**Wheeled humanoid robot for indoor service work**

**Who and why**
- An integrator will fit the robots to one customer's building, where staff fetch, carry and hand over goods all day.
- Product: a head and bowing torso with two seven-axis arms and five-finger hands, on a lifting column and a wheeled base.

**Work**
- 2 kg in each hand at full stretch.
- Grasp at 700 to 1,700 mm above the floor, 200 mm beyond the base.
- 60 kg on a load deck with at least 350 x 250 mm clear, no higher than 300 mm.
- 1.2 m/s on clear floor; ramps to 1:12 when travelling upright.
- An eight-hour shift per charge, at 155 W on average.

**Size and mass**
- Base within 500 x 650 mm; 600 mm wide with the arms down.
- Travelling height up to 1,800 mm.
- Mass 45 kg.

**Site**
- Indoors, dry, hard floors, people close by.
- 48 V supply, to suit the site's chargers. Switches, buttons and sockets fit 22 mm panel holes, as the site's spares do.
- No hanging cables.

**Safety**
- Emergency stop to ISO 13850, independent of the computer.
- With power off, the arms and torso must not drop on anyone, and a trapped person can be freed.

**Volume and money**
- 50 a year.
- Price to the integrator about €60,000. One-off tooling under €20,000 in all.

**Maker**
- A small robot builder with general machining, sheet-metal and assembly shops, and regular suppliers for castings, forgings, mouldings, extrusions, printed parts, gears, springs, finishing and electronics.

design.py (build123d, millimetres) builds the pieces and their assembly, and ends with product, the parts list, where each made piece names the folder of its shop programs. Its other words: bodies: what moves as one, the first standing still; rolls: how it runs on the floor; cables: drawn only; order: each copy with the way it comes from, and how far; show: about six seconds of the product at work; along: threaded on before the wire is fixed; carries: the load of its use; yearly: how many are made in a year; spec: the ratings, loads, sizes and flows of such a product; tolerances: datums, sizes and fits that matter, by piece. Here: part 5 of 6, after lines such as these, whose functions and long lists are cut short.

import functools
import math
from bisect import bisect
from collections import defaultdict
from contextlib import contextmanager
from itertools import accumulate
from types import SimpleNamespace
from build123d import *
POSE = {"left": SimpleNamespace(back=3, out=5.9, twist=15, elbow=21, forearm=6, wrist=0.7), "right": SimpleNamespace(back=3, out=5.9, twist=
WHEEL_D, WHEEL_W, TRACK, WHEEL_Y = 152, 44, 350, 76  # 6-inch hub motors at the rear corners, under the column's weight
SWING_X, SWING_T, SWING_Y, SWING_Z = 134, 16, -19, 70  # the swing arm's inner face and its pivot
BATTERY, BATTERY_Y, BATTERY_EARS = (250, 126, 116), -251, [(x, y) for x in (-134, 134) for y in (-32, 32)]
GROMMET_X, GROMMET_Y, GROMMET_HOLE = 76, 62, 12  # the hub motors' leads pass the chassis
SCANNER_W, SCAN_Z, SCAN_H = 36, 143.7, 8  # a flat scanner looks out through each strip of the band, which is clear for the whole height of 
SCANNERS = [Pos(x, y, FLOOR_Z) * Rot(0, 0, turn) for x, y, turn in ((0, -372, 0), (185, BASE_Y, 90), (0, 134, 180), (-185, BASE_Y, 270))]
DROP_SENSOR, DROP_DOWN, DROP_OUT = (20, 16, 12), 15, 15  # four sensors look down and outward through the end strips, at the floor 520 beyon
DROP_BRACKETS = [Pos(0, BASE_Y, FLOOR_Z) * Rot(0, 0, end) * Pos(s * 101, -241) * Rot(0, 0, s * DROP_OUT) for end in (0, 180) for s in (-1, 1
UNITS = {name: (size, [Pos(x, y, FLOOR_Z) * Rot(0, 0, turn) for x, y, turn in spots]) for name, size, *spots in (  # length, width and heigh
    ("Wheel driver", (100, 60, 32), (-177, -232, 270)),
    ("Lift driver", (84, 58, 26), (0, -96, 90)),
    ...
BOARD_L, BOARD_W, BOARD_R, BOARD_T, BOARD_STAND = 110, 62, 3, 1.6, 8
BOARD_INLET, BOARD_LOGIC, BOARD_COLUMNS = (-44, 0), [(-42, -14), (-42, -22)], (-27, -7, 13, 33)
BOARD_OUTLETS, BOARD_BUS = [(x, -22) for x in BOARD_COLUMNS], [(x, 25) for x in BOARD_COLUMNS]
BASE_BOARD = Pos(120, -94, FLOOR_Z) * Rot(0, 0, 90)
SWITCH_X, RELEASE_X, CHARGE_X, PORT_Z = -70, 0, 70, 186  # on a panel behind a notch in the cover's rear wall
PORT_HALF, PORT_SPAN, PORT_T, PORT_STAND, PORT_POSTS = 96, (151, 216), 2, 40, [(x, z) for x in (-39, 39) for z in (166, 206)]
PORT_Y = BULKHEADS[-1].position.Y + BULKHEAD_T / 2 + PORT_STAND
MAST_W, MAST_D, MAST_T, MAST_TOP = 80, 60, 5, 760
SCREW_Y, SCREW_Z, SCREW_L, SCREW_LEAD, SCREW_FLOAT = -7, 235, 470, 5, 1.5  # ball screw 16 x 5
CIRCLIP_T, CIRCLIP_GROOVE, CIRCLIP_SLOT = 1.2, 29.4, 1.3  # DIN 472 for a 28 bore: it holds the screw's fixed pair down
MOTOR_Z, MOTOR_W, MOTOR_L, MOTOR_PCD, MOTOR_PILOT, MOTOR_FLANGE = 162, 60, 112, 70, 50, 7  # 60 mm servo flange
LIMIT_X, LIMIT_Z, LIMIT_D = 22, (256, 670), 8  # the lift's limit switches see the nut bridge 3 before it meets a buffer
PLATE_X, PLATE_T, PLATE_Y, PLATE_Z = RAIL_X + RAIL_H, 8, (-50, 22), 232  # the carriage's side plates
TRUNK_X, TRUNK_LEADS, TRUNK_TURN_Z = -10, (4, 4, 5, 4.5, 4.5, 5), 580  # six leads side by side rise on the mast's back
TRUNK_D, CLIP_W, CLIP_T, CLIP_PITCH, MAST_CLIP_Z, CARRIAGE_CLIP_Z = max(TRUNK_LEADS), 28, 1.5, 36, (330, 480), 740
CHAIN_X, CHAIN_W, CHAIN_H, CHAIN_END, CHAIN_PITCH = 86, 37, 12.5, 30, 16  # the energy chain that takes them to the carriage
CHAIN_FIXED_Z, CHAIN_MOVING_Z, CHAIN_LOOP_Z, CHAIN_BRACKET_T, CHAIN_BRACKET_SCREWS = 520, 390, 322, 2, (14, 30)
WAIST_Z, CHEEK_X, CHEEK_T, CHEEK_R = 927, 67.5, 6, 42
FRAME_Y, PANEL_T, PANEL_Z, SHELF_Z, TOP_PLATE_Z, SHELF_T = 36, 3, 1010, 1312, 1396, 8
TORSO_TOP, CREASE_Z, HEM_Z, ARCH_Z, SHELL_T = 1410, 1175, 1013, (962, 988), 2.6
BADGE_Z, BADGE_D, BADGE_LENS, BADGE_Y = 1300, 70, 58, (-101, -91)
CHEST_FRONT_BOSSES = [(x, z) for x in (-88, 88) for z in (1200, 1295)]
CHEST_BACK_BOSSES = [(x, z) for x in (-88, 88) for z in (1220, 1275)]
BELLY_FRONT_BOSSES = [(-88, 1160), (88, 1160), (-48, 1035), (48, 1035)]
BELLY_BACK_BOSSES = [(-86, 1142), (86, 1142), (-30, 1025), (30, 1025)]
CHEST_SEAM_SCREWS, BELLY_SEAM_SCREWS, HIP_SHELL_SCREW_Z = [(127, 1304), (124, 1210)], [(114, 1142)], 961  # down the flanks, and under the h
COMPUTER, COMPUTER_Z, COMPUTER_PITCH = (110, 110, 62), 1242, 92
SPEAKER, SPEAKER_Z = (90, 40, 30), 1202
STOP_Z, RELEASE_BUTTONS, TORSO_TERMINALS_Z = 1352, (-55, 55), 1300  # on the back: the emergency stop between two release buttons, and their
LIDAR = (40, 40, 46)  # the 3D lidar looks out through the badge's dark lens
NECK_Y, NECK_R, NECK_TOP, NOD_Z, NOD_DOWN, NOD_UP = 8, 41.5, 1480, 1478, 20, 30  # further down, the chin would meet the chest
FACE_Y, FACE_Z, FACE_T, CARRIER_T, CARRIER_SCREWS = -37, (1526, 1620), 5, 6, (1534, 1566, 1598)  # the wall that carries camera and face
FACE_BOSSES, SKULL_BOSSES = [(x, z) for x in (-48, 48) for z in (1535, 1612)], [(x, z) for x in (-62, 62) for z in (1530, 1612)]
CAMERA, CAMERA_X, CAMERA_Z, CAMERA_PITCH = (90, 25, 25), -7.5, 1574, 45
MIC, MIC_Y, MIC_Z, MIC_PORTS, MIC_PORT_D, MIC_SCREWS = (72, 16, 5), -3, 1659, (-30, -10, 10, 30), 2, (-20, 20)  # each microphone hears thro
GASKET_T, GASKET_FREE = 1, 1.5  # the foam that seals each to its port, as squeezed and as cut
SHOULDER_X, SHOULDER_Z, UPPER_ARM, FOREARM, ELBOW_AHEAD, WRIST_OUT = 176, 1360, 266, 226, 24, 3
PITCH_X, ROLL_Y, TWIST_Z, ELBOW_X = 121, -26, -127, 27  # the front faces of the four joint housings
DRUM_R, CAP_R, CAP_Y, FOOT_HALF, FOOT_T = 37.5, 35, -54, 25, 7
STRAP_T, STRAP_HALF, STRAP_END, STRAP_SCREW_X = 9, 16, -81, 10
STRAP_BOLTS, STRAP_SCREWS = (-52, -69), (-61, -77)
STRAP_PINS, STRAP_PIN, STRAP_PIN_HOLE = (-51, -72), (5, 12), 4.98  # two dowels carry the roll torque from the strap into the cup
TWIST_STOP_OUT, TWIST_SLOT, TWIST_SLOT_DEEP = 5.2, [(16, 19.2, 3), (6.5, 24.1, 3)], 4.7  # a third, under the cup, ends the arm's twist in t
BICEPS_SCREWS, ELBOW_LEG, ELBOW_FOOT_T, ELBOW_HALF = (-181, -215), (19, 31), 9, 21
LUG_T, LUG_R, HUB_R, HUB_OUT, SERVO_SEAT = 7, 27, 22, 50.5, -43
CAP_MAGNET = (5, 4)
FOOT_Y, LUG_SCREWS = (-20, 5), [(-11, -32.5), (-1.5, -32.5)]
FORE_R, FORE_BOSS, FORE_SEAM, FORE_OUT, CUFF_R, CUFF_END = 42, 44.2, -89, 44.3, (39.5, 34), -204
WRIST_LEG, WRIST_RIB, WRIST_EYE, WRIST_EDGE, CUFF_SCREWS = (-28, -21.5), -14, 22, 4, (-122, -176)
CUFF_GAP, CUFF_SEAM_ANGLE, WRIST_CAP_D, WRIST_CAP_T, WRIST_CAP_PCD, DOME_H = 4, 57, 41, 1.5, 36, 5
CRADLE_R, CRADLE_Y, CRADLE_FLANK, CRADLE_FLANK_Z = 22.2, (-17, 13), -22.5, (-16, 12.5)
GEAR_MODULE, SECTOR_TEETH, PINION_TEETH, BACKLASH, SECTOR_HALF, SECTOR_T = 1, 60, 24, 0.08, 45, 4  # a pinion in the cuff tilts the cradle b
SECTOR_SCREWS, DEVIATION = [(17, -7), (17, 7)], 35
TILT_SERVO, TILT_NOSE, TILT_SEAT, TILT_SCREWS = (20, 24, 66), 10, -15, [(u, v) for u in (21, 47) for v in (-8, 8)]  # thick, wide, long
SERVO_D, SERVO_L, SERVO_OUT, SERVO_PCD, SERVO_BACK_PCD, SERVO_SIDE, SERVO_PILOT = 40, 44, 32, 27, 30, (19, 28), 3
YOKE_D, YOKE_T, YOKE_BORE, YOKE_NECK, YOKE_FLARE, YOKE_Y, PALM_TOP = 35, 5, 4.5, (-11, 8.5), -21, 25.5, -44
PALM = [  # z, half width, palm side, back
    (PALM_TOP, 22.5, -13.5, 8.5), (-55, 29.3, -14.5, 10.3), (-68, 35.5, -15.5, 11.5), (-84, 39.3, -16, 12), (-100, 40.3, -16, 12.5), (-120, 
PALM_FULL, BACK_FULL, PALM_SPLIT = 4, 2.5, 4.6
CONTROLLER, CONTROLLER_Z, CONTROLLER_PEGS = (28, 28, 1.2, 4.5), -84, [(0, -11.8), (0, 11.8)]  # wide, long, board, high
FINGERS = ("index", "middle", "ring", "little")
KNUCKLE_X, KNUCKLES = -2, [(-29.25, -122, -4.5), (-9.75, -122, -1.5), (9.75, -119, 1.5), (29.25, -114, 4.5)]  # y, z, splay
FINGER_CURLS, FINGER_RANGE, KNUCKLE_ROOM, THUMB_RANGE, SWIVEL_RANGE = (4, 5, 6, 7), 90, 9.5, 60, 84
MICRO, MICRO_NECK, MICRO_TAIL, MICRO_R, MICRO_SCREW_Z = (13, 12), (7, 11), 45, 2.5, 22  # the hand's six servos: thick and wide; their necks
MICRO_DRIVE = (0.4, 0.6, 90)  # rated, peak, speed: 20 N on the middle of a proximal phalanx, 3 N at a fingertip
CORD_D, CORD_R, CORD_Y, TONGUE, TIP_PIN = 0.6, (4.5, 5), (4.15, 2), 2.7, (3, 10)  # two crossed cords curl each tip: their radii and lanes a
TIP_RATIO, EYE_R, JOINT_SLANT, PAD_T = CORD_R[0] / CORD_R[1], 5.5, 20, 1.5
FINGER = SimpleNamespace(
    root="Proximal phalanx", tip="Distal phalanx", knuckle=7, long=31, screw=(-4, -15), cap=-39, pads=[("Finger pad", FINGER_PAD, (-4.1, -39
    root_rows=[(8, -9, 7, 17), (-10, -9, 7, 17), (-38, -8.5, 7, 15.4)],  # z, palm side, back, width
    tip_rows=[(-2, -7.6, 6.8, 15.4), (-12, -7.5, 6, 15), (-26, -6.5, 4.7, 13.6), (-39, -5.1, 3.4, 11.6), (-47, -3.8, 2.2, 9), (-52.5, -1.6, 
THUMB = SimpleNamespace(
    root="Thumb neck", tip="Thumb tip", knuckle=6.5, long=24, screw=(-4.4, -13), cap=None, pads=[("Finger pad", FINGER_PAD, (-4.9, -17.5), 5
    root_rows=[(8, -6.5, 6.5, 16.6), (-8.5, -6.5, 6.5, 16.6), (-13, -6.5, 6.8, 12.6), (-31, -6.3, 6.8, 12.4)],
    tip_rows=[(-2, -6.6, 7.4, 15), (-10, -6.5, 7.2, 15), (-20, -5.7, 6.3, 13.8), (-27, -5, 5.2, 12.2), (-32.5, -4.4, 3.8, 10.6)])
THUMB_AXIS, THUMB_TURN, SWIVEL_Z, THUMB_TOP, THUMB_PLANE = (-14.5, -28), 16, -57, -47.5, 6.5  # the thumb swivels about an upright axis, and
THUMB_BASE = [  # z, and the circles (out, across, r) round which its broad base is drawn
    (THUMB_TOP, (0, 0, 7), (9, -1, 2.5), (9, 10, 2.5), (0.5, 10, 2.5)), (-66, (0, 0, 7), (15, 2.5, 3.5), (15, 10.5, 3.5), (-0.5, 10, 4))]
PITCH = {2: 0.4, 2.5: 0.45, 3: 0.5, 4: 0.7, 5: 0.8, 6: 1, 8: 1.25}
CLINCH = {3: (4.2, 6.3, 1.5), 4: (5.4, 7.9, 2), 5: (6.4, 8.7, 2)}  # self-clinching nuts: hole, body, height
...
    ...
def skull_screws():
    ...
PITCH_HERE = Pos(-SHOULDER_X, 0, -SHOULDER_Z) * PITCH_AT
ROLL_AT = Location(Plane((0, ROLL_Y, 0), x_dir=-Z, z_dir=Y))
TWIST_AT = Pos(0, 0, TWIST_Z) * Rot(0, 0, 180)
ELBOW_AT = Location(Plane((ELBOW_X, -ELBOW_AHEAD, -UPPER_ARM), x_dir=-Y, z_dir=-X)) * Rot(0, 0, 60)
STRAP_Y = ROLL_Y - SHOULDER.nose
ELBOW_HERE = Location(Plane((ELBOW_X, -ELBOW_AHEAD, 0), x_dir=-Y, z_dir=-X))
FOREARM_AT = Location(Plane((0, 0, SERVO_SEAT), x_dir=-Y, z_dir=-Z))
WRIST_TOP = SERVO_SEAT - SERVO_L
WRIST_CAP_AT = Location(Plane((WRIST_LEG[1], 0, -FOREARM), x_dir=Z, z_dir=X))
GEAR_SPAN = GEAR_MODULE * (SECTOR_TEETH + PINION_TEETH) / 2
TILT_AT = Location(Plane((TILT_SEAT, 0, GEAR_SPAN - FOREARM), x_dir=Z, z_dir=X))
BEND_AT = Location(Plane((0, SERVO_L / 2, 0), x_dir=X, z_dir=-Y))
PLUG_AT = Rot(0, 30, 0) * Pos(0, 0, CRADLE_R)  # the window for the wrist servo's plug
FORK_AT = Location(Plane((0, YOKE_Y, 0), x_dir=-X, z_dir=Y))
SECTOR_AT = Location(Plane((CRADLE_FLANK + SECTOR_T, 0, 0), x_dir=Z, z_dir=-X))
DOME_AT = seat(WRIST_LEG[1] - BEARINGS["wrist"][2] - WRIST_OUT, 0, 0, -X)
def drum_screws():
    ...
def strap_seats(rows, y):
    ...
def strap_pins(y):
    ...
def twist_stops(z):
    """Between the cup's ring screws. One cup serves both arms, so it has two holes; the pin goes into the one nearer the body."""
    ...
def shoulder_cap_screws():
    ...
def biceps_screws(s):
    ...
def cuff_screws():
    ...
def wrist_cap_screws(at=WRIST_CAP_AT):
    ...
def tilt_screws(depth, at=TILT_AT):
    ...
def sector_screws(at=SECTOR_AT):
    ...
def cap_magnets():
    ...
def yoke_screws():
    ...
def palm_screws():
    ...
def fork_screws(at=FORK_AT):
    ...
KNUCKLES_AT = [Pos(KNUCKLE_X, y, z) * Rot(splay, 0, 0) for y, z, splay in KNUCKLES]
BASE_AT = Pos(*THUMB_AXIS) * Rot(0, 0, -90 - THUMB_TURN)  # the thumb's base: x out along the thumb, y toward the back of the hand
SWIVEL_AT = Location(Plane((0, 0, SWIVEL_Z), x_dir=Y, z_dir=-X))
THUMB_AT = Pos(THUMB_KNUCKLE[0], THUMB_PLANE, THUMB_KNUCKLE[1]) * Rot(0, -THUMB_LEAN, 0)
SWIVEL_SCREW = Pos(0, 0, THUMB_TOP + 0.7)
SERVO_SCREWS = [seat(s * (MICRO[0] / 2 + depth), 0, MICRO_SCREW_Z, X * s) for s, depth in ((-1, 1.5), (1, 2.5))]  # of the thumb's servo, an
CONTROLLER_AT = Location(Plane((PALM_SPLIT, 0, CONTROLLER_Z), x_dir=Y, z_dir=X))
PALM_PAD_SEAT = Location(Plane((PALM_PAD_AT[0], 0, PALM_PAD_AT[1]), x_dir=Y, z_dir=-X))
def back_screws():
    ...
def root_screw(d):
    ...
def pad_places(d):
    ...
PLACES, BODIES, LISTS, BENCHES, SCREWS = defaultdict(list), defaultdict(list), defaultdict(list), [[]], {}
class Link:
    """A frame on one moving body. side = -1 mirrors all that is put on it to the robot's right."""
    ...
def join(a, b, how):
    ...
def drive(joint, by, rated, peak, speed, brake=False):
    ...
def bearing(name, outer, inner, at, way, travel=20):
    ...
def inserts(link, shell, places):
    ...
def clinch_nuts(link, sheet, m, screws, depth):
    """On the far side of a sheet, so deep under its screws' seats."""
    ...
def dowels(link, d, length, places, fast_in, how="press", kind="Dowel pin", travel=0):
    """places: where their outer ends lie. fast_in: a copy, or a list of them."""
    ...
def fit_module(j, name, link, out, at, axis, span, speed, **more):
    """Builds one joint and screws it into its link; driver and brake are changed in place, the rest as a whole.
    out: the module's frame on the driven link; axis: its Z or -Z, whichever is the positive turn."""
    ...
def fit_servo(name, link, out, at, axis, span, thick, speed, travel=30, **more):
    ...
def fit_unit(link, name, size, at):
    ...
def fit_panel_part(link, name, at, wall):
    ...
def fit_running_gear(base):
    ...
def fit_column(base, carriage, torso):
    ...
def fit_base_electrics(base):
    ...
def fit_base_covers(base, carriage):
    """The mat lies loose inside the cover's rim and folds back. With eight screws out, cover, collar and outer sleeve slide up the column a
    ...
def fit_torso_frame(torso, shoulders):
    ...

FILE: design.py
def fit_neck(torso, neck, head):
    with torso.bench("neck plate", Z, 30):
        torso.put("Neck plate")
        fit_servo("neck yaw", torso, neck.on(YAW_AT), YAW_AT, Z, (-90, 90), SHELF_T, 120)
    torso.screws("Countersunk", 4, 16, shoulder_plate_screws(1)[1::2] + shoulder_plate_screws(-1)[1::2])
    neck.put("Neck bracket", Z, 15)
    neck.screws("Cap", 2, 10, servo_output_screws(6, YOKE_T, YAW_AT))
    fit_servo("neck nod", neck, head.on(NOD_AT), NOD_AT, Z, (-NOD_UP, NOD_DOWN), YOKE_T, 120, 50)
    with head.bench("head carrier", X, 100):
        head.put("Head carrier")
        head.put("Face wall", -Y, 15)
        head.screws("Countersunk", 3, 12, carrier_screws())
        head.put("Depth camera", -Y, 20, Pos(CAMERA_X, FACE_Y, CAMERA_Z))
        head.screws("Cap", 3, 10, face_seats(CAMERA_SCREWS))
    head.screws("Cap", 2, 12, servo_output_screws(6, CARRIER_T, NOD_AT))


def fit_shells(torso, head):
    inside = lambda spots, y: [seat(x, y, z, Y) for x, z in spots]
    with torso.bench("belly front", -Y, 100):
        inserts(torso, belly := torso.put("Belly front shell"), inside(BELLY_FRONT_BOSSES, -PANEL_Y))
        join(torso.put("Hip front shell", -Z, 15), belly, "glue")
    with torso.bench("chest front", -Y, 110):
        chest, badge = torso.put("Breast plate", at=BREAST_ON_BED.inverse()), torso.on(seat(0, BADGE_Y[1], BADGE_Z, -Y))
        sides = [torso.put(name, Y, 30) for name in ("Left chest side", "Right chest side")]
        top = torso.put("Neck front shell", Z, 30)
        for a, b in ((sides[0], chest), (sides[1], chest), (top, chest), (top, sides[0]), (top, sides[1])):
            join(a, b, "glue")
        inserts(torso, chest, inside(CHEST_FRONT_BOSSES, -PANEL_Y))
        join(bezel := badge.put("Badge bezel", Z, 20), chest, "glue")
        join(badge.put("Badge lens", Z, 15, Pos(0, 0, BADGE_Y[1] - BADGE_Y[0] - 4)), bezel, "glue")
        join(torso.put("Grille", -Y, 30), chest, "glue")
    torso.screws("Cap", 4, 10, inside(CHEST_FRONT_BOSSES + BELLY_FRONT_BOSSES, -FRAME_Y))
    with torso.bench("back panel", Y, 90):
        clinch_nuts(torso, torso.put("Back panel"), 4, inside(CHEST_BACK_BOSSES + BELLY_BACK_BOSSES, PANEL_Y), PANEL_T)
        torso.on(COMPUTER_AT).put("Computer", Z, 20)
        torso.screws("Button", 3, 8, computer_screws())
        fit_unit(torso, "Stop terminals", UNITS["Stop terminals"][0], TORSO_TERMINALS)
    torso.screws("Button", 3, 10, panel_screws(1))
    with torso.bench("belly back", Y, 100):
        join(torso.put("Belly back shell"), torso.put("Hip back shell", -Z, 15), "glue")
    with torso.bench("chest back", Y, 100):
        join(torso.put("Chest back shell"), torso.put("Neck back shell", Z, 20), "glue")
        for name, x in (("Emergency stop button", 0), *(("Brake release button", x) for x in RELEASE_BUTTONS)):
            fit_panel_part(torso, name, seat(x, CHEST_BACK, STOP_Z, Y), SHELL_T)
    torso.screws("Cap", 4, 10, inside(CHEST_BACK_BOSSES + BELLY_BACK_BOSSES, PANEL_Y + 3), 60)
    torso.screws("Tapping", 2.9, 13, seam_screws(CHEST_SEAM_SCREWS + BELLY_SEAM_SCREWS), 75)
    torso.screws("Button", 3, 16, hip_shell_screws(-1) + hip_shell_screws(1))
    with head.bench("face", -Y, 110):
        face = head.put("Face shell")
        inserts(head, face, deeper(face_seats(FACE_BOSSES), FACE_T) + deeper(skull_screws(), 4))
        join(head.put("Visor", -Y, 40), face, "glue")
        head.put("Microphone gasket", -Z, 10, MIC_AT)
        head.put("Microphone array", -Z, 10, MIC_AT)
        head.screws("Tapping", 2.2, 9.5, mic_screws(MIC_AT))
    head.screws("Cap", 4, 12, face_seats(FACE_BOSSES))
    head.put("Skull shell", Y, 100)
    head.screws("Cap", 4, 10, skull_screws(), 70)


def clear_of_column(hand):
    """A hanging hand is near the column: the arm swings out before twist and wrist go through their whole ranges. Nothing locks them"""
    return {f"{hand} shoulder roll": 40}


def fit_upper_arm(shoulder):
    """From the shoulder's pitch flange to the elbow's flange. Each joint's output is clocked to the link that it drives."""
    hand, pose = shoulder.hand, POSE[shoulder.hand]
    upper = shoulder.on(Rot(0, -pose.out, 0), f"{hand} upper arm")
    biceps = upper.on(Rot(0, 0, -pose.twist), f"{hand} biceps")
    forearm = biceps.on(Pos(0, -ELBOW_AHEAD, -UPPER_ARM) * Rot(-pose.elbow, 0, 0) * Pos(0, ELBOW_AHEAD, 0), f"{hand} forearm")
    shoulder.put("Shoulder bracket", X, 15, even="z")
    shoulder.screws("Cap", 3, 12, output_screws(SHOULDER, FOOT_T, PITCH_HERE))
    fit_module(SHOULDER, f"{hand} shoulder roll", shoulder, upper.on(ROLL_AT * CLOCKED), ROLL_AT, -Z, (-3 - pose.out, 135 - pose.out), 180)  # inward, the arm lies against the chest, and a hanging hand meets the column first
    shoulder.put("Shoulder drum", Y, 100, even="z")
    shoulder.screws("Countersunk", 3, 10, drum_screws())
    strap = upper.put("Shoulder strap", -Y, 15)
    upper.screws("Cap", 3, 14, output_screws(SHOULDER, STRAP_T, ROLL_AT))
    upper.put("Shoulder cap", -Y, 30)
    upper.screws("Countersunk", 3, 8, shoulder_cap_screws())
    with upper.bench(f"{hand} twist cup", -Z, 50):
        cup = upper.put("Upper arm cup")
        dowels(upper, *STRAP_PIN, twist_stops(TWIST_Z - ARM.ring - TWIST_STOP_OUT)[:1], cup)
        fit_module(ARM, f"{hand} arm twist", upper, biceps.on(TWIST_AT), TWIST_AT, Z, (pose.twist - 135, pose.twist + 100), 180, after=clear_of_column(hand))
    upper.screws("Countersunk", 4, 14, strap_seats(STRAP_BOLTS, STRAP_Y - STRAP_T))
    dowels(upper, *STRAP_PIN, strap_pins(STRAP_Y - STRAP_T + 1), [strap, cup])
    upper.put("Upper arm sleeve", -Z, 110)
    upper.screws("Button", 3, 10, strap_seats(STRAP_SCREWS, STRAP_Y - STRAP_T - 2.5))
    biceps.put(biceps.own("elbow bracket"), -Z, 15)
    biceps.screws("Cap", 3, 14, output_screws(ARM, ELBOW_FOOT_T, TWIST_AT))
    fit_module(ARM, f"{hand} elbow", biceps, forearm.on(ELBOW_HERE), ELBOW_AT, Z, (-15 - pose.elbow, 135 - pose.elbow), 180)
    biceps.several("Standoff M3x50", [seat(ELBOW_LEG[0], 0, z, -X) for z in BICEPS_SCREWS], 15)
    for name, s, length in (("Outer biceps cover", 1, 14), ("Inner biceps cover", -1, 18)):
        biceps.put(name, X * s, 50, even="y")
        biceps.screws("Button", 3, length, biceps_screws(s))
    wire_upper_arm(shoulder, upper, biceps, forearm)
    return forearm


def fit_forearm(forearm):
    hand, pose = forearm.hand, POSE[forearm.hand]
    arm = forearm.on(Rot(0, 0, pose.forearm), f"{hand} wrist arm")
    cradle = arm.on(Pos(WRIST_OUT, 0, -FOREARM), f"{hand} wrist")
    palm = cradle.on(Rot(0, pose.wrist, 0), f"{hand} hand")
    with forearm.bench(f"{hand} forearm bracket", X, 70):
        forearm.put(forearm.own("forearm bracket"))
        fit_servo(f"{hand} forearm twist", forearm, arm.on(FOREARM_AT), FOREARM_AT, -Z, (-105 - pose.forearm, 105 - pose.forearm), LUG_T, 180)
    heads = forearm.screws("Cap", 3, 12, output_screws(ARM, LUG_T, ELBOW_HERE))
    with forearm.bench(f"{hand} elbow cheek", X, 25):
        cap = forearm.put(forearm.own("elbow cheek"))
        for at, head in zip(cap_magnets(), (heads[3], heads[0])):
            join(magnet := forearm.put("Cap magnet", -X, 20, at), cap, "glue")
            join(magnet, head, "magnet")
    forearm.put(forearm.own("outer forearm cover"), [Z * -33, X * 60])
    forearm.screws("Countersunk", 3, 8, [seat(FORE_OUT + 0.2, y, z, X) for y, z in LUG_SCREWS])
    forearm.put("Inner forearm cover", -X, 50, even="y")
    forearm.screws("Button", 3, 30, servo_side_screws(FORE_BOSS, FOREARM_AT))
    servo = arm.on(TILT_AT)
    pinion = servo.on(body=f"{hand} wrist pinion")
    with arm.bench(f"{hand} wrist arm", -Z, 20):
        leg = arm.put(arm.own("wrist arm"))
        outer, inner = bearing("Wrist bearing", arm, cradle.on(Pos(-WRIST_OUT, 0, FOREARM)), WRIST_CAP_AT * Pos(0, 0, -BEARINGS["wrist"][2]), X)
        arm.put("Wrist bearing cap", X, 15, WRIST_CAP_AT, "y")
        arm.screws("Countersunk", 2, 5, wrist_cap_screws())
    arm.screws("Cap", 2, 10, servo_output_screws(6, YOKE_T, FOREARM_AT))
    actuator = servo.step([servo.add("Wrist tilt servo", even="y"), pinion.add("Wrist tilt pinion", even="y")], Z, 20)
    arm.screws("Button", 3, 18, tilt_screws(TILT_SEAT - WRIST_LEG[0]))
    arm.put("Forearm cuff", [X * -7, Z * -170], even="y")
    arm.screws("Countersunk", 3, 14, cuff_screws())
    with cradle.bench(f"{hand} wrist cradle", [X * 7, Z * -60]):
        ring = cradle.put(cradle.own("wrist cradle"))
        sector = cradle.put("Wrist sector", -X, 20, SECTOR_AT, "y")
        cradle.screws("Countersunk", 3, 8, sector_screws())
        fit_servo(f"{hand} wrist bend", cradle, palm.on(BEND_AT), BEND_AT, -Z, (-90 - pose.wrist, 90 - pose.wrist), 3, 180, 50, after=clear_of_column(hand))
    cradle.put("Wrist dome", -X, 15, DOME_AT)
    cradle.screws("Countersunk", 4, 12, [DOME_AT * Pos(0, 0, DOME_H)])
    join(outer, leg, "press")
    join(inner, ring, "press")
    cradle.on(body=arm.body).joint(f"{hand} wrist deviation", cradle, X, (-DEVIATION, DEVIATION))
    servo.joint(pinion.body, pinion, Z)
    LISTS["couples"].append({"follows": pinion.body, "drive": f"{hand} wrist deviation", "ratio": -SECTOR_TEETH / PINION_TEETH, "between": [actuator[1], sector]})
    drive(f"{hand} wrist deviation", actuator, 3.3, 5.2, 60)  # 1.4 and 2.2 N m through 2.5 to 1
    wire_forearm(forearm, arm, cradle, palm)
    return palm


def fit_digit(d, name, knuckle, curl, span, way, travel):
    """A finger or thumb is built on its servo, and goes into the hand, or out of it, as one."""
    near = knuckle.on(Rot(0, curl, 0), f"{name} root")
    far = near.on(Pos(0, 0, -d.long) * Rot(0, curl * TIP_RATIO, 0), f"{name} tip")
    with knuckle.bench(name, way, travel):
        near.put(f"{d.root} back", even="y")
        servo = near.step([knuckle.add("Finger servo", even="y"), near.add("Finger servo shaft", even="y")], -X, 20)
        with near.bench(f"{name} tip", [X * -0.7, Vector(-20, 0, -20 * math.tan(math.radians(JOINT_SLANT)))]):
            tip = far.put(d.tip, even="y")
            for pad, _, at in pad_places(d):
                join(far.on(at).put(pad, Z, 10), tip, "glue")
            near.put("Dowel pin {}x{}".format(*TIP_PIN), Y, 15, seat(0, -TIP_PIN[1] / 2, -d.long, Y), "y")
        near.put(d.root, -X, 15, even="y")
        near.screws("Tapping", 2.2, 9.5, [root_screw(d)])
    knuckle.joint(name, near, Y, (-curl, span - curl))
    far.on(body=near.body).joint(far.body, far, Y)
    LISTS["couples"].append({"follows": far.body, "drive": name, "ratio": TIP_RATIO, "cable": True})
    drive(name, servo, *MICRO_DRIVE)
    tip_cords(d, knuckle, near, far)


def fit_thumb(hand):
    side, swivel = hand.hand, hand.on(BASE_AT * SWIVEL_AT)
    base = hand.on(BASE_AT, f"{side} thumb base")
    with base.bench(base.body, X, 60):
        base.put(base.own("thumb base"))
        fit_digit(THUMB, f"{side} thumb", base.on(THUMB_AT), 0, THUMB_RANGE, -Z, 60)
        base.screws("Countersunk", 2, 5, [THUMB_AT * SERVO_SCREWS[0]])
        servo = swivel.step([swivel.add("Finger servo", even="y"), swivel.on(body=base.body).add("Finger servo shaft", even="y")], Z, 25)
        base.screws("Cap", 2, 8, [SWIVEL_SCREW])
    swivel.screws("Cap", 2, 6, SERVO_SCREWS[1:], 20)
    base.on(body=hand.body).joint(f"{side} thumb swivel", base, -Z, (0, SWIVEL_RANGE))
    drive(f"{side} thumb swivel", servo, *MICRO_DRIVE)
    return base


def fit_hand(hand):
    """Only the rubber pads are glued. With the back unscrewed, controller and fingers lift out, and one more screw frees the thumb."""
    side = hand.hand
    with hand.bench(f"{side} hand", -Y, 70):
        palm = hand.put(hand.own("palm"))
        for insert in hand.several("Insert M3", deeper(palm_screws(), YOKE_T), 12):
            join(insert, palm, "press")
        join(hand.put("Palm pad", -X, 10, PALM_PAD_SEAT), palm, "glue")
        for finger, at, curl in zip(FINGERS, KNUCKLES_AT, FINGER_CURLS):
            fit_digit(FINGER, f"{side} {finger} finger", hand.on(at), curl, FINGER_RANGE, X, 30)
        base = fit_thumb(hand)
        hand.put("Hand controller", X, 15, CONTROLLER_AT)
        hand.put("Hand back", X, 15, even="y")
        hand.screws("Tapping", 2.2, 19, back_screws(), 28)
        hand.put(hand.own("wrist yoke"), Z, 20)
        hand.screws("Countersunk", 3, 10, palm_screws())
    hand.screws("Cap", 2, 8, yoke_screws())
    fork = hand.on(FORK_AT)
    with fork.bench(f"{side} yoke leg", Z, 15):
        leg = fork.put("Yoke leg")
        join(fork.put("Yoke bush", Z, 10), leg, "press")
    hand.screws("Cap", 2.5, 8, fork_screws())
    wire_hand(hand, base)
    LISTS["tools"].append({"on": palm, "at": hand.point(PALM[-2][2], 0, PALM[-2][0]), "payload_kg": 2})


def put_together():
    base, carriage, torso, neck, head = (Link(body) for body in ("base", "carriage", "torso", "neck", "head"))
    shoulders = [Link(f"{name} shoulder", Pos(SHOULDER_X, 0, SHOULDER_Z) * Rot(POSE[name].back, 0, 0), s) for name, s in (("left", 1), ("right", -1))]
    fit_running_gear(base)
    fit_column(base, carriage, torso)
    fit_base_electrics(base)
    fit_base_covers(base, carriage)
    fit_torso_frame(torso, shoulders)
    fit_neck(torso, neck, head)
    for shoulder in shoulders:
        fit_hand(fit_forearm(fit_upper_arm(shoulder)))
    fit_shells(torso, head)
    wire_base(base)
    wire_trunk(base, carriage, torso)
    wire_torso(carriage, torso, neck, head)


# ---------------------------------------------------------------- wiring
RED, YELLOW, BLUE = "#a02018 plastic", "#d8b020 plastic", "#24507a plastic"


def route(d, way):
    """way: a link, the corners that lie on it, the next link, its corners, and so on. Each corner is rounded as widely as its neighbours allow."""
    bodies, points = [], []
    for item in way:
        if isinstance(item, Link):
            link = item
        else:
            bodies.append(link.body)
            points.append(Vector(*link.point(*item)))
    runs = [b - a for a, b in zip(points, points[1:])]
    turns = [0, *(math.tan(math.radians(a.get_angle(b)) / 2) for a, b in zip(runs, runs[1:])), 0]
    room = [min(8 * d, run.length / (a + b + 1e-6)) for run, a, b in zip(runs, turns, turns[1:])]
    stops = [(bodies[0], points[0], runs[0].normalized())]
    for k in range(1, len(runs)):
        reach = min(room[k - 1], room[k]) * turns[k]
        stops += [(bodies[k], points[k] + run.normalized() * side, run.normalized()) for run, side in ((runs[k - 1], -reach), (runs[k], reach))]
    stops.append((bodies[-1], points[-1], runs[-1].normalized()))
    return [a for a, b in zip(stops, stops[1:]) if (a[1] - b[1]).length > 0.5] + stops[-1:]


def lay(d, stops, finish):
    LISTS["cables"].append({"d": d, "finish": finish, "through": [[body, [round(v, 2) for v in p], [round(v, 3) for v in w]] for body, p, w in stops]})


def cable(d, *way, finish="black rubber"):
    lay(d, route(d, way), finish)


def bundle(d, way, count, first=None):
    """The ways of cores that lie together. first: the side on which the first one starts."""
    stops, r = route(2.2 * d, way), 0.52 * d / math.sin(math.pi / count)
    sides = [first or Plane((0, 0, 0), z_dir=stops[0][2]).x_dir]
    for (_, _, a), (_, _, b) in zip(stops, stops[1:]):
        sides.append((sides[-1] - (a + b) * (sides[-1].dot(b) / (1 + a.dot(b)))).normalized())
    return [[(body, p + (side * math.cos(turn) + w.cross(side) * math.sin(turn)) * r, w) for (body, p, w), side in zip(stops, sides)] for turn in (k * math.tau / count for k in range(count))]


def cores(d, *way, count=3, dark=False):
    """The loose leads of a motor, brake or servo."""
    for stops, finish in zip(bundle(d, way, 3)[:count], (RED, "black plastic", YELLOW)):
        lay(d, stops, "black plastic" if dark else finish)


BUS_CORES = (RED, "black plastic", BLUE, YELLOW)


def bus(*way, can=(), stop=(), dark=False):
    """From drive to drive: two PTFE cores of 0.75 mm2, the CAN pair, and the yellow pair for stop and release, each 1.5 across.
    Their crimped contacts are threaded through the shafts, and then clicked into keyed plugs.
    can: where that pair comes from a socket of its own, its way up to the cores. stop: where the yellow pair goes a way of its own. dark: all are black where they show."""
    plus, minus, pair, *yellow = bundle(CORE_D, way, 3 if stop else 4)
    if can:
        start = route(CORE_D, can)
        pair = start + [place for place in pair if place[1].Z > start[-1][1].Z + 10]
    for stops, finish in zip((plus, minus, pair, route(CORE_D, stop) if stop else yellow[0]), BUS_CORES):
        lay(CORE_D, stops, "black plastic" if dark else finish)


def joint_bus(j, case, out, beyond, *way):
    """From a joint's driver through the comb of its cable guide, over the bell mouth and down the wire tube, to a corner so far beyond the flange, and on."""
    guide, throat = case.on(Pos(0, 0, j.z_board) * Rot(0, 0, SOCKET_TURN)), GUIDE_R - GUIDE_BEND
    place = lambda x, y, z, w: (guide.body, Vector(*guide.point(x, y, z)), Vector(*guide.way(w)))
    inside = bundle(CORE_D, (guide, (0, 0, -8), (0, 0, -14), out, (0, 0, -j.nose - 1), (0, 0, -j.nose - beyond), *way), 4, Vector(*guide.way(X + Y)))
    for y, finish in zip(GUIDE_COMB, BUS_CORES):
        turn = math.radians(25 * y)  # side by side round the throat
        x0, y0 = throat * math.cos(turn), throat * math.sin(turn)
        below = Vector(*guide.point(math.copysign(1, 2 - abs(y)), math.copysign(1, y), -8))
        over = [place(13, y, GUIDE_TOP, -X), place(GUIDE_R, y, GUIDE_TOP, -X), place(x0, y0, TUBE_TOP + 0.5, -Z)]
        lay(CORE_D, over + min(inside, key=lambda stops: (stops[0][1] - below).length), finish)


def terminal(name, along, k=0, at=None):
    """On a bought unit's row of terminals."""
    (_, w, h), places = UNITS[name]
    return tuple(((at or places[k]) * Pos(along, w / 2 - 5, h - 8)).position)


def at_torso_terminals(along, z):
    """Out of a terminal, and up to a height."""
    x, y, low = terminal("Stop terminals", along, at=TORSO_TERMINALS)
    return [(x, y, low), (x, y + 14, low), (x, y + 14, z)]


def plug(spot, at=BASE_BOARD, aside=0):
    return tuple((at * Pos(spot[0] + aside, spot[1], BOARD_STAND + 11)).position)


def level(z, *corners):
    """Corners (x, y) at one height in the base. An end that lies lower is a terminal, from which the lead rises."""
    first, last = corners[0], corners[-1]
    way = [c if len(c) == 3 else (*c, z) for c in corners]
    return way[:1] + [(*first[:2], z)] * (way[0][2] < z - 6) + way[1:-1] + [(*last[:2], z)] * (way[-1][2] < z - 6) + way[-1:]

def wire_base(base):
    def lead(d, z, *corners, finish="black rubber"):
        cable(d, base, *level(z, *corners), finish=finish)

    t, pack, switch, port = terminal, BATTERY_Y + 43, PORT_Y + PORT_T - 32, PORT_Y + PORT_T - 28
    # Supply
    lead(6, PORT_Z + 6, (68, pack, 206), (68, -140, 206), (-146, -90, 206), (-146, 80, 200), (SWITCH_X, 80), (SWITCH_X, switch), finish=RED)
    lead(6, 170, (78, pack, 206), (78, -165, 206), (104, -130, 206), (124, -134, 186), plug(BOARD_INLET, aside=4), finish="black plastic")
    lead(6, 180, (SWITCH_X - 5, switch, PORT_Z - 3), (SWITCH_X - 5, 70), (-158, 0), t("Contactor", 14), finish=RED)
    lead(6, 172, t("Contactor", -14), t("Contactor", -14, 1), finish=RED)
    lead(6, 170, t("Contactor", 14, 1), t("Inrush limiter", 16), finish=RED)
    lead(6, 188, t("Inrush limiter", -16), (-176, -156), (70, -156), plug(BOARD_INLET), finish=RED)
    lead(5, 184, (CHARGE_X, port, PORT_Z), (CHARGE_X, 57), t("Charge guard", 16), finish=RED)
    lead(5, 187, (88, pack, 206), (88, -140, 206), (134, -90, 206), (134, 45), t("Charge guard", 9), finish=RED)
    lead(4, 156, (SWITCH_X + 5, switch, PORT_Z - 4), (SWITCH_X + 5, 100, 178), (-40, 85), t("Logic fuse", -11), finish=RED)
    lead(3, 148, t("Logic fuse", -6), (-20, 102), (-110, 102), t("Converter", 28), finish=RED)
    lead(3, 152, t("Logic fuse", 11), (30, 100), (62, 96), (62, -136), plug(BOARD_LOGIC[0]), finish=RED)
    lead(3, 158, t("Converter", -28), (-70, -20), (-70, -150), (140, -150), t("Stop relay", 28), finish=RED)
    lead(3, 142, t("Converter", 20), (-90, 97), (110, 97), t("Sensor hub", -32), finish=RED)
    # Release
    lead(3, 146, t("Logic fuse", 0), (20, 101), (124, 101), (149, 70), (149, -8), t("Backup pack", 22), finish=RED)
    lead(3, 170, plug(BOARD_INLET, aside=7), (150, -120), (166, -70), t("Backup pack", 14), finish="black plastic")
    lead(3, 156, t("Backup pack", -22), (160, -100), t("Stop terminals", 17), finish=RED)
    lead(3, 196, (RELEASE_X, port, PORT_Z + 5), (RELEASE_X, 96, PORT_Z + 5), (120, 90), (156, 20), t("Stop terminals", 11), finish=RED)
    lead(3, 190, (RELEASE_X - 4, port, PORT_Z + 4), (RELEASE_X - 4, 72), (-120, 72), (-152, 30), t("Wheel driver", -44), finish=RED)
    lead(2.5, 190, (RELEASE_X + 4, port, PORT_Z + 4), (RELEASE_X + 4, 74), t("Sensor hub", -27))
    # Stop
    lead(4, 178, t("Stop relay", 20), (140, -160), (-135, -160), t("Contactor", -21), finish=YELLOW)
    lead(4, 166, t("Stop relay", 12), (146, -160), (-90, -160), t("Contactor", -21, 1), finish=YELLOW)
    lead(2.5, 160, t("Stop relay", -8), (176, -230), t("Stop terminals", -17), finish=YELLOW)
    lead(2.5, 196, t("Stop terminals", -11), (140, -157), (-150, -157), t("Wheel driver", 8), finish=YELLOW)
    lead(2.5, 152, t("Stop terminals", -5), (150, -146), (10, -140), t("Lift driver", -36), finish=YELLOW)
    lead(2.5, 164, t("Stop relay", -16), (180, -200), (176, -20), t("Sensor hub", 12), finish=YELLOW)
    # Drives
    lead(5, 146, plug(BOARD_OUTLETS[0]), (142, -161), (-140, -161), t("Wheel driver", -36))
    lead(2.5, 139, plug(BOARD_BUS[0]), (84, -155), (-138, -155), (-140, -190), t("Wheel driver", -28))
    lead(5, 164, plug(BOARD_OUTLETS[1]), (60, -120), t("Lift driver", -24))
    lead(2.5, 158, plug(BOARD_BUS[1]), t("Lift driver", -10))
    lead(5, 146, t("Lift driver", 6), (8, -80), (8, SCREW_Y - MOTOR_W / 2, 146))
    for s, way in ((1, level(168, t("Wheel driver", -4), (-139, -186), (-139, -152), (52, -152), (52, -60), (GROMMET_X, 10), (GROMMET_X, GROMMET_Y))),
                   (-1, level(160, t("Wheel driver", -16), (-186, -150), (-186, -20), (-GROMMET_X, GROMMET_Y)))):
        cable(4.5, base, *way, (s * GROMMET_X, GROMMET_Y, WHEEL_D / 2), Link(f"{'left' if s > 0 else 'right'} swing arm", side=s), (102, WHEEL_Y, WHEEL_D / 2), (SWING_X - 14, WHEEL_Y, WHEEL_D / 2))
    for k, z in enumerate(LIMIT_Z):
        x = -36 - 3 * k
        cable(2.5, base, (LIMIT_X, MAST_D / 2 + 13, z), (LIMIT_X, 53, z), (x, 53, z), (x, 36, z - 40), (x, 36, 200), (-50 - 3 * k, 40, 178), *level(174, (-50 - 3 * k, -70), t("Lift driver", 20 + 8 * k)))
    # Sensors
    scanner = [tuple((at * Pos(SCANNER_W / 2 + 4, 9.5, 8)).position) for at in SCANNERS]
    over = lambda at: [tuple(place.position) for place in (at * DROP_SENSOR_AT * Pos(0, DROP_SENSOR[1] / 2, 6), at * Pos(0, -22, 68), at * Pos(0, 2, 62))]  # from the sensor, over its bracket
    front, rear = ([over(at) for at in pair] for pair in (DROP_BRACKETS[:2], DROP_BRACKETS[2:]))
    for k, way in enumerate(((scanner[0], (40, -346), (140, -346)), (*front[1], (116, -343), (144, -343)), (*front[0], (-76, -342), (140, -342)))):
        lead(2.5, 130 + 3.5 * k, *way, (152, -300), (155, -20), t("Sensor hub", 32 - 5 * k))
    lead(2.5, 130, scanner[1], (160, -80), (158, -30), (146, 0), t("Sensor hub", 17))
    lead(2.5, 134, scanner[3], (-170, -156), (86, -158), (82, -20), t("Sensor hub", 7))
    for k, way in enumerate(((*rear[0], (92, 104, 150)), (scanner[2], (-16, 106), (70, 104)), (*rear[1], (-90, 106, 152), (-60, 107), (70, 107)))):
        lead(2.5, 132 + 3 * k, *way, t("Sensor hub", -22 + 5 * k))
    lead(2.5, 142, plug(BOARD_BUS[2]), (100, -10), t("Sensor hub", 2))
    lead(2.5, 170, t("Charge guard", -14), (-14, 57, 164), (60, 52, 167), t("Sensor hub", -3))


def wire_trunk(base, carriage, torso):
    """Two drive cores of 2.5 mm2, the logic pair with CAN, the stop button's four cores, the stop and release lead, and Ethernet.
    They lie side by side in clips and in the energy chain, and their sheaths are black where the waist shows them."""
    lie, board, under = MAST_D / 2 + TRUNK_D / 2, functools.partial(plug, at=TORSO_BOARD), COMPUTER_Z - COMPUTER[1] / 2
    fixed, moving = MAST_D / 2 + CHAIN_BRACKET_T + CHAIN_H / 2, PLATE_Y[0] + CHAIN_H / 2
    foot = CHAIN_LOOP_Z - (fixed - moving) / 2
    into = lambda x, y, z: [(x, 8, z - 30), (x, 8, z), (x, y, z)]
    leads = (([plug(BOARD_OUTLETS[3], aside=2.5), (112, -30)], into(*board(BOARD_INLET, aside=-2))),
             ([plug(BOARD_OUTLETS[3], aside=-2.5), (106, -36)], into(*board(BOARD_INLET, aside=2))),
             ([plug(BOARD_LOGIC[1]), (103, -100)], into(*board(BOARD_LOGIC[0]))),
             ([terminal("Stop relay", 2), (152, -170), (98, -130)], [(20, 22, 1090), (61, 22, 1176), (61, 14, 1296), (40, 8, 1322), (0, 20, STOP_Z), (0, CHEST_BACK - 40, STOP_Z)]),
             ([terminal("Stop terminals", 3), (140, -150), (93, -120)], [(6, 24, 1095), (30, 46, 1140), (43, 47, 1200), (43, 47, 1328), *at_torso_terminals(-16, 1328)[::-1]]),
             ([terminal("Sensor hub", -8), (88, 20)], [(-14, 22, 1090), (-14, 22, under)]))
    for d, edge, (start, end) in zip(TRUNK_LEADS, accumulate(TRUNK_LEADS), leads):
        u = edge - d / 2 - sum(TRUNK_LEADS) / 2
        x, out = TRUNK_X + u, CHAIN_X - u
        cable(d, base, *level(176, *start, (100 - u, 88 - u), (x, 88 - u), (x, 43)), (x, 43, 270), (x, lie, 310), (x, lie, 500), (x, fixed + 2, TRUNK_TURN_Z - u), (out, fixed + 1, TRUNK_TURN_Z - u), (out, fixed + 1, foot),
              carriage, (out, moving + 1, foot), (out, moving + 1, 450), (out, PLATE_Y[0] + TRUNK_D / 2, 700), (out, PLATE_Y[0] + TRUNK_D / 2, 760), (out, -24, 790), (out, -24, 831 - u), (8 - u, -24, 831 - u),
              (8 - u, -51.5, 884), (8 - u, -51.5, 941), (8 - u, -29, 982), torso, (8 - u, 4, 1030), *end)
    for link, at, logic, socket in ((base, BASE_BOARD, 1, 3), (torso, TORSO_BOARD, 0, 0)):  # the CAN pair leaves its sheath at the logic plug
        ends = [at * Pos(*spot, BOARD_STAND + 11) for spot in (BOARD_LOGIC[logic], BOARD_BUS[socket])]
        cable(1.5, link, *(tuple((end * Pos(0, 0, rise)).position) for end, rise in ((ends[0], 0), (ends[0], 16), (ends[1], 16), (ends[1], 0))), finish=BLUE)
    for x in (CHAIN_X + k * (CHAIN_W - CHAIN_H) / 2 for k in (-1, 0, 1)):  # the chain's links, drawn as a band
        cable(CHAIN_H, base, (x, fixed, CHAIN_FIXED_Z - CHAIN_END / 2), (x, fixed, foot), carriage, (x, moving, foot), (x, moving, CHAIN_MOVING_Z - CHAIN_END / 2), finish="black plastic")


def wire_torso(carriage, torso, neck, head):
    face, (low, top) = FRAME_Y - COMPUTER[2], (COMPUTER_Z + k * COMPUTER[1] / 2 for k in (-1, 1))
    out = lambda end, y: [end, (end[0], y, end[2])]
    board, converter = lambda spot, y: out(plug(spot, TORSO_BOARD), y), lambda along, y: out(terminal("Converter", along, at=TORSO_CONVERTER), y)
    for k, (d, start) in enumerate(((4, board(BOARD_OUTLETS[1], 0)), (2.5, [*board(BOARD_BUS[1], -4), (0, -4, 1100)]),
                                    (2.5, [*at_torso_terminals(16, 1322), (-43, 47, 1322), (-43, 47, 1200), (-34, 46, 1140), (-22, 20, 1095)]))):  # the waist's power, CAN, and stop and release
        x, (cap, z) = -11 - 4.5 * k, ((-44.5, WAIST_Z + 2), (-42, WAIST_Z - 2), (-45, WAIST_Z - 2))[k]
        cable(d, torso, *start, (x, -2, 1040), carriage, (x, -29, 982), (x, -52, 944), (-26, -54.5, z), (cap, -54.5, z), (cap, -28, z))
    cable(3, torso, *board(BOARD_LOGIC[1], -4), *converter(20, -4)[::-1], finish=RED)
    cable(4, torso, *converter(-20, 14), (-40, 14, 1130), (-40, 14, low), finish=RED)
    cable(2.5, torso, *board(BOARD_BUS[2], 4), (-13, 4, low))
    for s, k in ((1, 0), (-1, 3)):  # each arm has a CAN line of its own
        x = s * (PITCH_X - SHOULDER.z_board - 3.3)
        bus(torso, *board(BOARD_OUTLETS[k], -2), (s * 61, -6, 1170), (s * 61, -6, top), (x, -4, top + 20), (x, 0, SHOULDER_Z - 18),
            can=(torso, (s * COMPUTER[0] / 2, -2, low + 10), (s * 61, -2, low + 10), (s * 61, -3, low + 24)),
            stop=(torso, *at_torso_terminals(-s * 6, 1323), (x, 30, 1322), (x, 8, 1322), (x, 2.4, 1322), (x, 2.4, SHOULDER_Z - 18)))
    for x in RELEASE_BUTTONS:
        for k, finish in ((-1, RED), (1, YELLOW)):  # from the backup rail, and back to the release cores
            z = STOP_Z + 3 * k
            cable(2.5, torso, *at_torso_terminals(-x / 5 * (1 - k / 6), 1334), (x * 0.6, 42, z), (x, 42, z), (x, CHEST_BACK - 28, z), finish=finish)
    bus(torso, *board(BOARD_OUTLETS[2], -6), (-44, -12, 1150), (-61, -14, 1180), (-61, -14, top), (-36, -10, 1320), (2, NECK_Y, 1370), (2, NECK_Y, TOP_PLATE_Z + 6),
        can=(torso, *board(BOARD_BUS[3], -8), (-60, -10.5, 1172), (-61, -11, 1200)),
        stop=(torso, *at_torso_terminals(0, 1330), (-14, 36, 1340), (-8, 16, 1370), (1, NECK_Y + 2.5, 1384), (1, NECK_Y + 2.5, TOP_PLATE_Z + 6)))
    cable(3, torso, (-14, face, 1250), (-14, -53, 1250), (-14, -53, SPEAKER_Z + SPEAKER[1] / 2))
    cable(3.5, torso, (10, face, 1256), (10, -56, 1256), (10, -56, BADGE_Z - LIDAR[1] / 2))
    bus(torso, (-3, NECK_Y, TOP_PLATE_Z + 6), (-3, NECK_Y, 1384), (-33, 0, 1384), (-32, 0, 1412), (-14, -22, 1428), neck, (-34, -4, 1450), (-36, NECK_Y, NOD_Z), (-25, NECK_Y, NOD_Z))
    for y, end in ((-4, [(-2, 0, 1592), (-2, -24, 1602), (-2, FACE_Y - 8, 1602), (-2, FACE_Y - 8, CAMERA_Z + 12.5)]), (6, [(-6, 14, 1580), (0, MIC_Y, 1625), (0, MIC_Y, MIC_Z - GASKET_T - MIC[2])])):
        cable(3, torso, (22, y, top), (22, y, 1376), (33, y + 2, 1394), (33, y + 4, 1410), (22 - y, 34, 1426), neck, (4 - y, 39, 1446), (-y, 38, 1496), head, *end)


def wire_upper_arm(shoulder, upper, biceps, forearm):
    socket, y = ROLL_Y + SHOULDER.z_board + 3.3, -ELBOW_AHEAD
    joint_bus(SHOULDER, Link("torso", PITCH_AT, shoulder.side), shoulder.on(PITCH_HERE), 10.2, shoulder, (-35.6, 30, 0), (-35.6, socket, 0), (-18, socket, 0))
    joint_bus(SHOULDER, shoulder.on(ROLL_AT), upper.on(ROLL_AT), 12, upper, (0, -45, -31), (0, -31, -41), (0, -19, -42), (0, -16, TWIST_Z + ARM.z_board + 5))
    joint_bus(ARM, upper.on(TWIST_AT), biceps.on(TWIST_AT), 18, biceps, (-18, 14, -195), (-25, 15, -232), biceps.on(ELBOW_AT), (0, 31, ARM.z_end + 2), (0, 24, ARM.z_end + 4), (0, 20.5, ARM.z_board))
    joint_bus(ARM, biceps.on(ELBOW_AT), forearm.on(ELBOW_HERE), 10.5, forearm, (44.4, y, -10.5), (39.5, y + 2, -20), (39, y + 5, -31.6), (22, y + 5, -31.6), (0, -3.6, -28), (0, -3.6, SERVO_SEAT + 2))


def wire_forearm(forearm, arm, cradle, hand):
    tail = GEAR_SPAN - FOREARM + TILT_SERVO[2] - TILT_NOSE
    bus(forearm, (0, 0, SERVO_SEAT + 2), (0, 0, SERVO_SEAT - 6), arm, (0, 0, WRIST_TOP - 9), (12, 0, -110), (11, 0, -132), cradle.on(PLUG_AT), (0, 0, 13), (0, 0, SERVO_D / 2 - CRADLE_R), dark=True)
    bus(arm, (0, -1, WRIST_TOP - 6), (0, -2, -101), (-5, -6, -116), (-5, -6, tail))
    bus(cradle, (0, 24, -2), (0, 37, -2), hand, (1, 38, -30), (2.3, 36, -49.4), (2.6, 11.3, -71.2), dark=True)


def wire_hand(hand, base):
    x, edge, z = PALM_SPLIT + 1, CONTROLLER_Z + CONTROLLER[1] / 2, THUMB_BASE[1][0] - 2
    for at, (y, _, _) in zip(KNUCKLES_AT, KNUCKLES):
        start, bend = (tuple((at * Pos(0, 0, MICRO_TAIL + rise)).position) for rise in (0, 3))
        way = [(x, y * 0.8, edge + 3 + y / 15), (x, y * 0.4, edge + 3 + y / 15), (x, y * 0.4, edge)]
        cores(0.6, hand, start, bend, *([(x, *bend[1:]), *way] if abs(y) > CONTROLLER[0] / 2 else [(PALM_SPLIT, *bend[1:])]))
    cores(0.6, hand.on(BASE_AT * SWIVEL_AT), (0, 0, MICRO_TAIL), (0, 0, MICRO_TAIL + 2.5), (6, 0, MICRO_TAIL + 2.5), hand, (x, 14, -59), (x, 2, -61), (x, 2, edge))
    cores(0.6, base.on(THUMB_AT), (0, 0, MICRO_TAIL), (0, 0, MICRO_TAIL + 6.5), base, (-3, THUMB_PLANE, z), hand, (-9, -22.5, z), (-2, -24, z), (x + 0.2, -24, z), (x + 0.2, -20, -63), (x, -2, -63), (x, -2, edge), dark=True)


def tip_cords(d, knuckle, near, far):
    """Two steel cords with crimped nipples cross inside a phalanx, from the standing bosses of its servo to the drums of its tip: one curls the tip, the other stretches it."""
    cross = math.degrees(math.asin(sum(CORD_R) / d.long))
    def on_drum(link, k, s, turn, way):
        at, along = polar(CORD_R[k], turn), polar(1, turn + way * 90)
        return link.body, Vector(*link.point(at.X, s * CORD_Y[k], at.Y)), Vector(*link.way(Vector(along.X, 0, along.Y)))
    for s, on_boss, leaves, on_tip in ((-1, (45, 10 - cross), -cross, (262,)), (1, (45, 85 + cross), 180 + cross, (cross - 10, 325, 278))):
        stops = [on_drum(knuckle, 0, s, turn, s) for turn in on_boss] + [on_drum(near, 0, s, leaves, s), on_drum(near.on(Pos(0, 0, -d.long)), 1, s, leaves + 180, -s)]
        lay(CORD_D, stops + [on_drum(far, 1, s, turn, -s) for turn in on_tip], "steel")


put_together()


# ---------------------------------------------------------------- what each piece is
ALU, HARD_ALU, SHEET_ALU = "aluminium 6061-T6", "aluminium 7075-T6", "aluminium 5052-H32"
GUNMETAL, GRAPHITE, SILVER, BLACK, GLOSS = "#555c65 paint", "#3f444b paint", "#858c95 paint", "#1b1e22 paint", "#060709 paint"
MADE = [  # material, finish, pieces
    (SHEET_ALU, "aluminium", "Chassis, Bulkhead, Battery hatch, Left rib, Right rib, Shear panel, Chain bracket, Front panel, Back panel, End band ledge, Side band ledge, Drop sensor bracket"),
    (SHEET_ALU, BLACK, "Deck, Base cover, Port panel, Skirt, Outer sleeve"),
    (SHEET_ALU, GLOSS, "Inner sleeve"),
    (SHEET_ALU, SILVER, "Grille"),
    ("rubber", "black rubber", "Deck mat"),
    ("rubber", "#7b828b rubber", "Palm pad, Finger pad, Thumb end pad"),
    ("foam", "black rubber", "Microphone gasket"),
    ("acrylic", "#4a525b plastic", "Lidar window, Rear band strip, Side band strip"),
    ("acrylic", "#07080a plastic", "Visor, Badge lens"),
    (ALU, "aluminium", "Swing arm, Pivot block, Anti-tip leg, Mast, Motor plate, Fixed bearing block, Top bearing block, Nut bridge, Left carriage plate, Right carriage plate"),
    (ALU, "aluminium", "Cheek plate, Idler pin, Chest shelf, Neck plate, Shoulder plate, Neck bracket, Head carrier, Face wall"),
    (ALU, "#33373d aluminium", "Shoulder bracket, Shoulder strap, Upper arm cup, Left elbow bracket, Right elbow bracket, Left forearm bracket, Right forearm bracket"),
    (ALU, "#7b828b aluminium", "Left wrist arm, Right wrist arm, Left wrist cradle, Right wrist cradle, Left wrist yoke, Right wrist yoke, Yoke leg, Wrist dome"),
    ("alloy steel 42CrMo4", "blackened steel", "Wrist sector"),
    (ALU, "#33373d aluminium", ", ".join(f"{j.name} housing" for j in MODULES)),
    (ALU, "aluminium", "Rotor spacer, " + ", ".join(f"{j.name} {part}" for j in MODULES for part in ("bearing plate", "end shield", "wire tube"))),
    (HARD_ALU, "aluminium", ", ".join(f"{j.name} {part}" for j in MODULES for part in ("flange", "shaft"))),
    ("stainless steel 304", "stainless steel", "Wrist bearing cap, " + ", ".join(f"{j.name} clamp disc" for j in MODULES)),
    ("spring steel", "zinc steel", "Wheel spring"),
    ("FR4", "green plastic", "Distribution board, Torso board"),
    ("PA12", "white plastic", "Cable guide, " + ", ".join(f"{j.name} stator spacer" for j in MODULES)),
    ("PA12", GUNMETAL, "Breast plate, Left chest side, Right chest side, Chest back shell, Neck front shell, Neck back shell, Face shell, Skull shell"),
    ("PA12", GRAPHITE, "Belly front shell, Belly back shell, Hip front shell, Hip back shell, Collar half"),
    ("PA12", BLACK, "Sleeve rim"),
    ("PA12", "#4a525b paint", "Band corner"),
    ("PA12", GLOSS, "Column head front, Column head back, Badge bezel"),
    ("PA12", GRAPHITE, "Shoulder drum, Shoulder cap, Upper arm sleeve, Outer biceps cover, Inner biceps cover, Elbow drum, Left elbow cheek, Right elbow cheek, " + ", ".join(f"{j.name} cap" for j in MODULES)),
    ("PA12", SILVER, "Left outer forearm cover, Right outer forearm cover, Inner forearm cover, Forearm cuff, Left palm, Right palm, Hand back"),
    ("PA12", SILVER, "Proximal phalanx, Proximal phalanx back, Distal phalanx, Left thumb base, Right thumb base, Thumb neck, Thumb neck back, Thumb tip")]
PIECES = {name: {"folder": name.lower().replace(" ", "_").replace("-", "_"), "material": material, "finish": finish} for material, finish, names in MADE for name in names.split(", ")}


def threads(places, d, depth, male=False, pitch=None):
    ends = lambda at: [[round(v, 3) for v in (at * Pos(0, 0, -z)).position] for z in (0, depth)]
    return [{"male": male, "d": d, "pitch": pitch or PITCH[d], "from": ends(at)[0], "to": ends(at)[1]} for at in places]


def buy(sold_as, finish, **parts):
    """parts: each piece's name (with _ for a space) and its grams, or (grams, threads)."""
    for name, data in parts.items():
        grams, tapped_ = data if isinstance(data, tuple) else (data, None)
        PIECES[name.replace("_", " ")] = {"bought": sold_as, "finish": finish, "grams": grams, **({"threads": tapped_} if tapped_ else {})}


def dowel_to_pilot(at, inside):
    """At the waist's output, spigot and dowel go in together. inside: how far the dowel's hole lies beyond the face where the two pieces meet."""
    point = lambda place: [round(v, 3) for v in place.position]
    face, pilot = at * Pos(0, WAIST.pilot + 2, -WAIST.nose), at * Pos(WAIST.pilot / 2, 0, -WAIST.nose - 1)
    return {"datums": [point(face), point(pilot)], "features": [{"at": point(fit), "position": 0.04} for fit in (pilot, *output_dowel(WAIST, inside, at))]}


PIECES |= {name: {"bought": f"{STANDARD[kind]}{d}x{length}", "finish": "blackened steel"} for name, (kind, d, length) in SCREWS.items()}
PIECES |= {f"Bearing {size} {ring} ring": {"bought": f"BEARING {size}"} for size in ("6000", "6801", "6804") for ring in ("outer", "inner")}
PIECES |= {name: {"bought": f"ISO2338 {name.split()[-1]}"} for name in PLACES if name.startswith("Dowel pin")}
PIECES |= {"Hardened dowel {}x{}".format(*j.pin): {"bought": "hardened dowel pin {} m6 x {}, steel, ISO 8734".format(*j.pin), "finish": "steel"} for j in MODULES}
PIECES |= {f"Clinch nut M{m}": {"bought": f"CLINCH M{m}"} for m in CLINCH} | {"Cap magnet": {"bought": "MAGNET {}x{}".format(*CAP_MAGNET)}}
PIECES |= {"Insert M3": {"bought": "INSERT M3x5"}, "Insert M4": {"bought": "INSERT M4x6"}, "Lock nut M6": {"bought": "ISO7040 M6"}, "Lock nut M3": {"bought": "ISO10511 M3"}, "Axle nut M12": {"bought": "ISO4035 M12"},
           "Bearing nut M12": {"bought": "ISO4035 M12x1"}, "Switch nut": {"bought": "ISO4035 M8x1"}}
PIECES |= {name: {"bought": sold_as, "material": "spring steel", "finish": "blackened steel", "grams": grams, "flexible": True} for name, sold_as, grams in (
    ("Bore circlip", f"bore circlip DIN 472 28 x {CIRCLIP_T}, groove {CIRCLIP_GROOVE} x {CIRCLIP_SLOT}", 1.8),
    ("Spiral ring", f"single-turn spiral retaining ring without lugs, a circlip for a 21 mm bore, {SPIRAL_B} x {SPIRAL_T}, groove {SPIRAL_GROOVE} x {SPIRAL_SLOT}", 0.4))}
for j in MODULES:
    spline, cup, wave, stator, rotor, outer, inner = j.grams
    buy(f"strain wave reducer, hollow-shaft cup set, size {j.size}, {j.ratio} to 1, {j.rated} N m", "steel", **{f"{j.name} circular spline": spline, f"{j.name} flexspline": cup, f"{j.name} wave generator": wave})
    buy(f"frameless torque motor {j.bore} x {j.stack} with {j.rotor_bore} bore, 48 V winding, {j.torque} N m, Hall sensors", "copper", **{f"{j.name} stator": stator, f"{j.name} rotor": rotor})
    buy("crossed roller bearing {} x {} x {}, sealed and preloaded, {} kN".format(*j.roller, j.static), "steel", **{f"{j.name} crossed roller outer ring": outer, f"{j.name} crossed roller inner ring": inner})
for j, body, disc_, board in ((ARM, 58, 8, 14), (WAIST, 190, 18, 30)):
    buy(f"spring-applied brake {j.brake_d} x {j.brake_h}, hollow, {j.brake_nm} N m, 24 V 5 W, holds off at 12 V 1.3 W", "blackened steel", **{f"{j.brake} brake": body, f"{j.brake} brake disc": disc_})
    buy(f"ring servo driver {j.brake_d} mm, 48 V {j.amps} A, CAN, safe stop input, brake output 24 V pull-in and 12 V hold with input for a release supply, two absolute encoder readers", "green plastic", **{f"{j.brake} driver": board})
buy("absolute encoder magnet ring 15 x 11 x 1.5", "blackened steel", Motor_encoder_ring=1)
buy("absolute encoder magnet ring 15 x 8 x 2", "blackened steel", Output_encoder_ring=2)
buy("polymer plain bush 8 x 9 x 5, dry running", "black plastic", Wire_tube_bush=0.1)
buy("wave spring washer 20.5 x 17 for a 21 mm bore, 1.6 high when free, 25 N at 0.8", "steel", Wave_washer=0.3)
buy("hollow-shaft servo actuator 40 x 44, 100 to 1, 3.5 N m, 8 N m peak, 48 V 2 A, CAN, safe stop input, absolute encoder", "#2b2e33 aluminium",
    Servo_case=(112, threads(servo_back_screws(0) + servo_side_screws(SERVO_D / 2), 3, 7)), Servo_output=(38, threads(servo_output_screws(12, 0), 2, 6.5)))
buy("worm gear servo 66 x 24 x 20 with hardened pinion, module 1, 24 teeth, self-locking, 1.4 N m, 2.2 N m peak, 25 rpm, 48 V 0.5 A, CAN, enable input, absolute encoder", "#2b2e33 aluminium",
    Wrist_tilt_servo=(92, threads(tilt_screws(0, HERE), 3, 6)), Wrist_tilt_pinion=20)
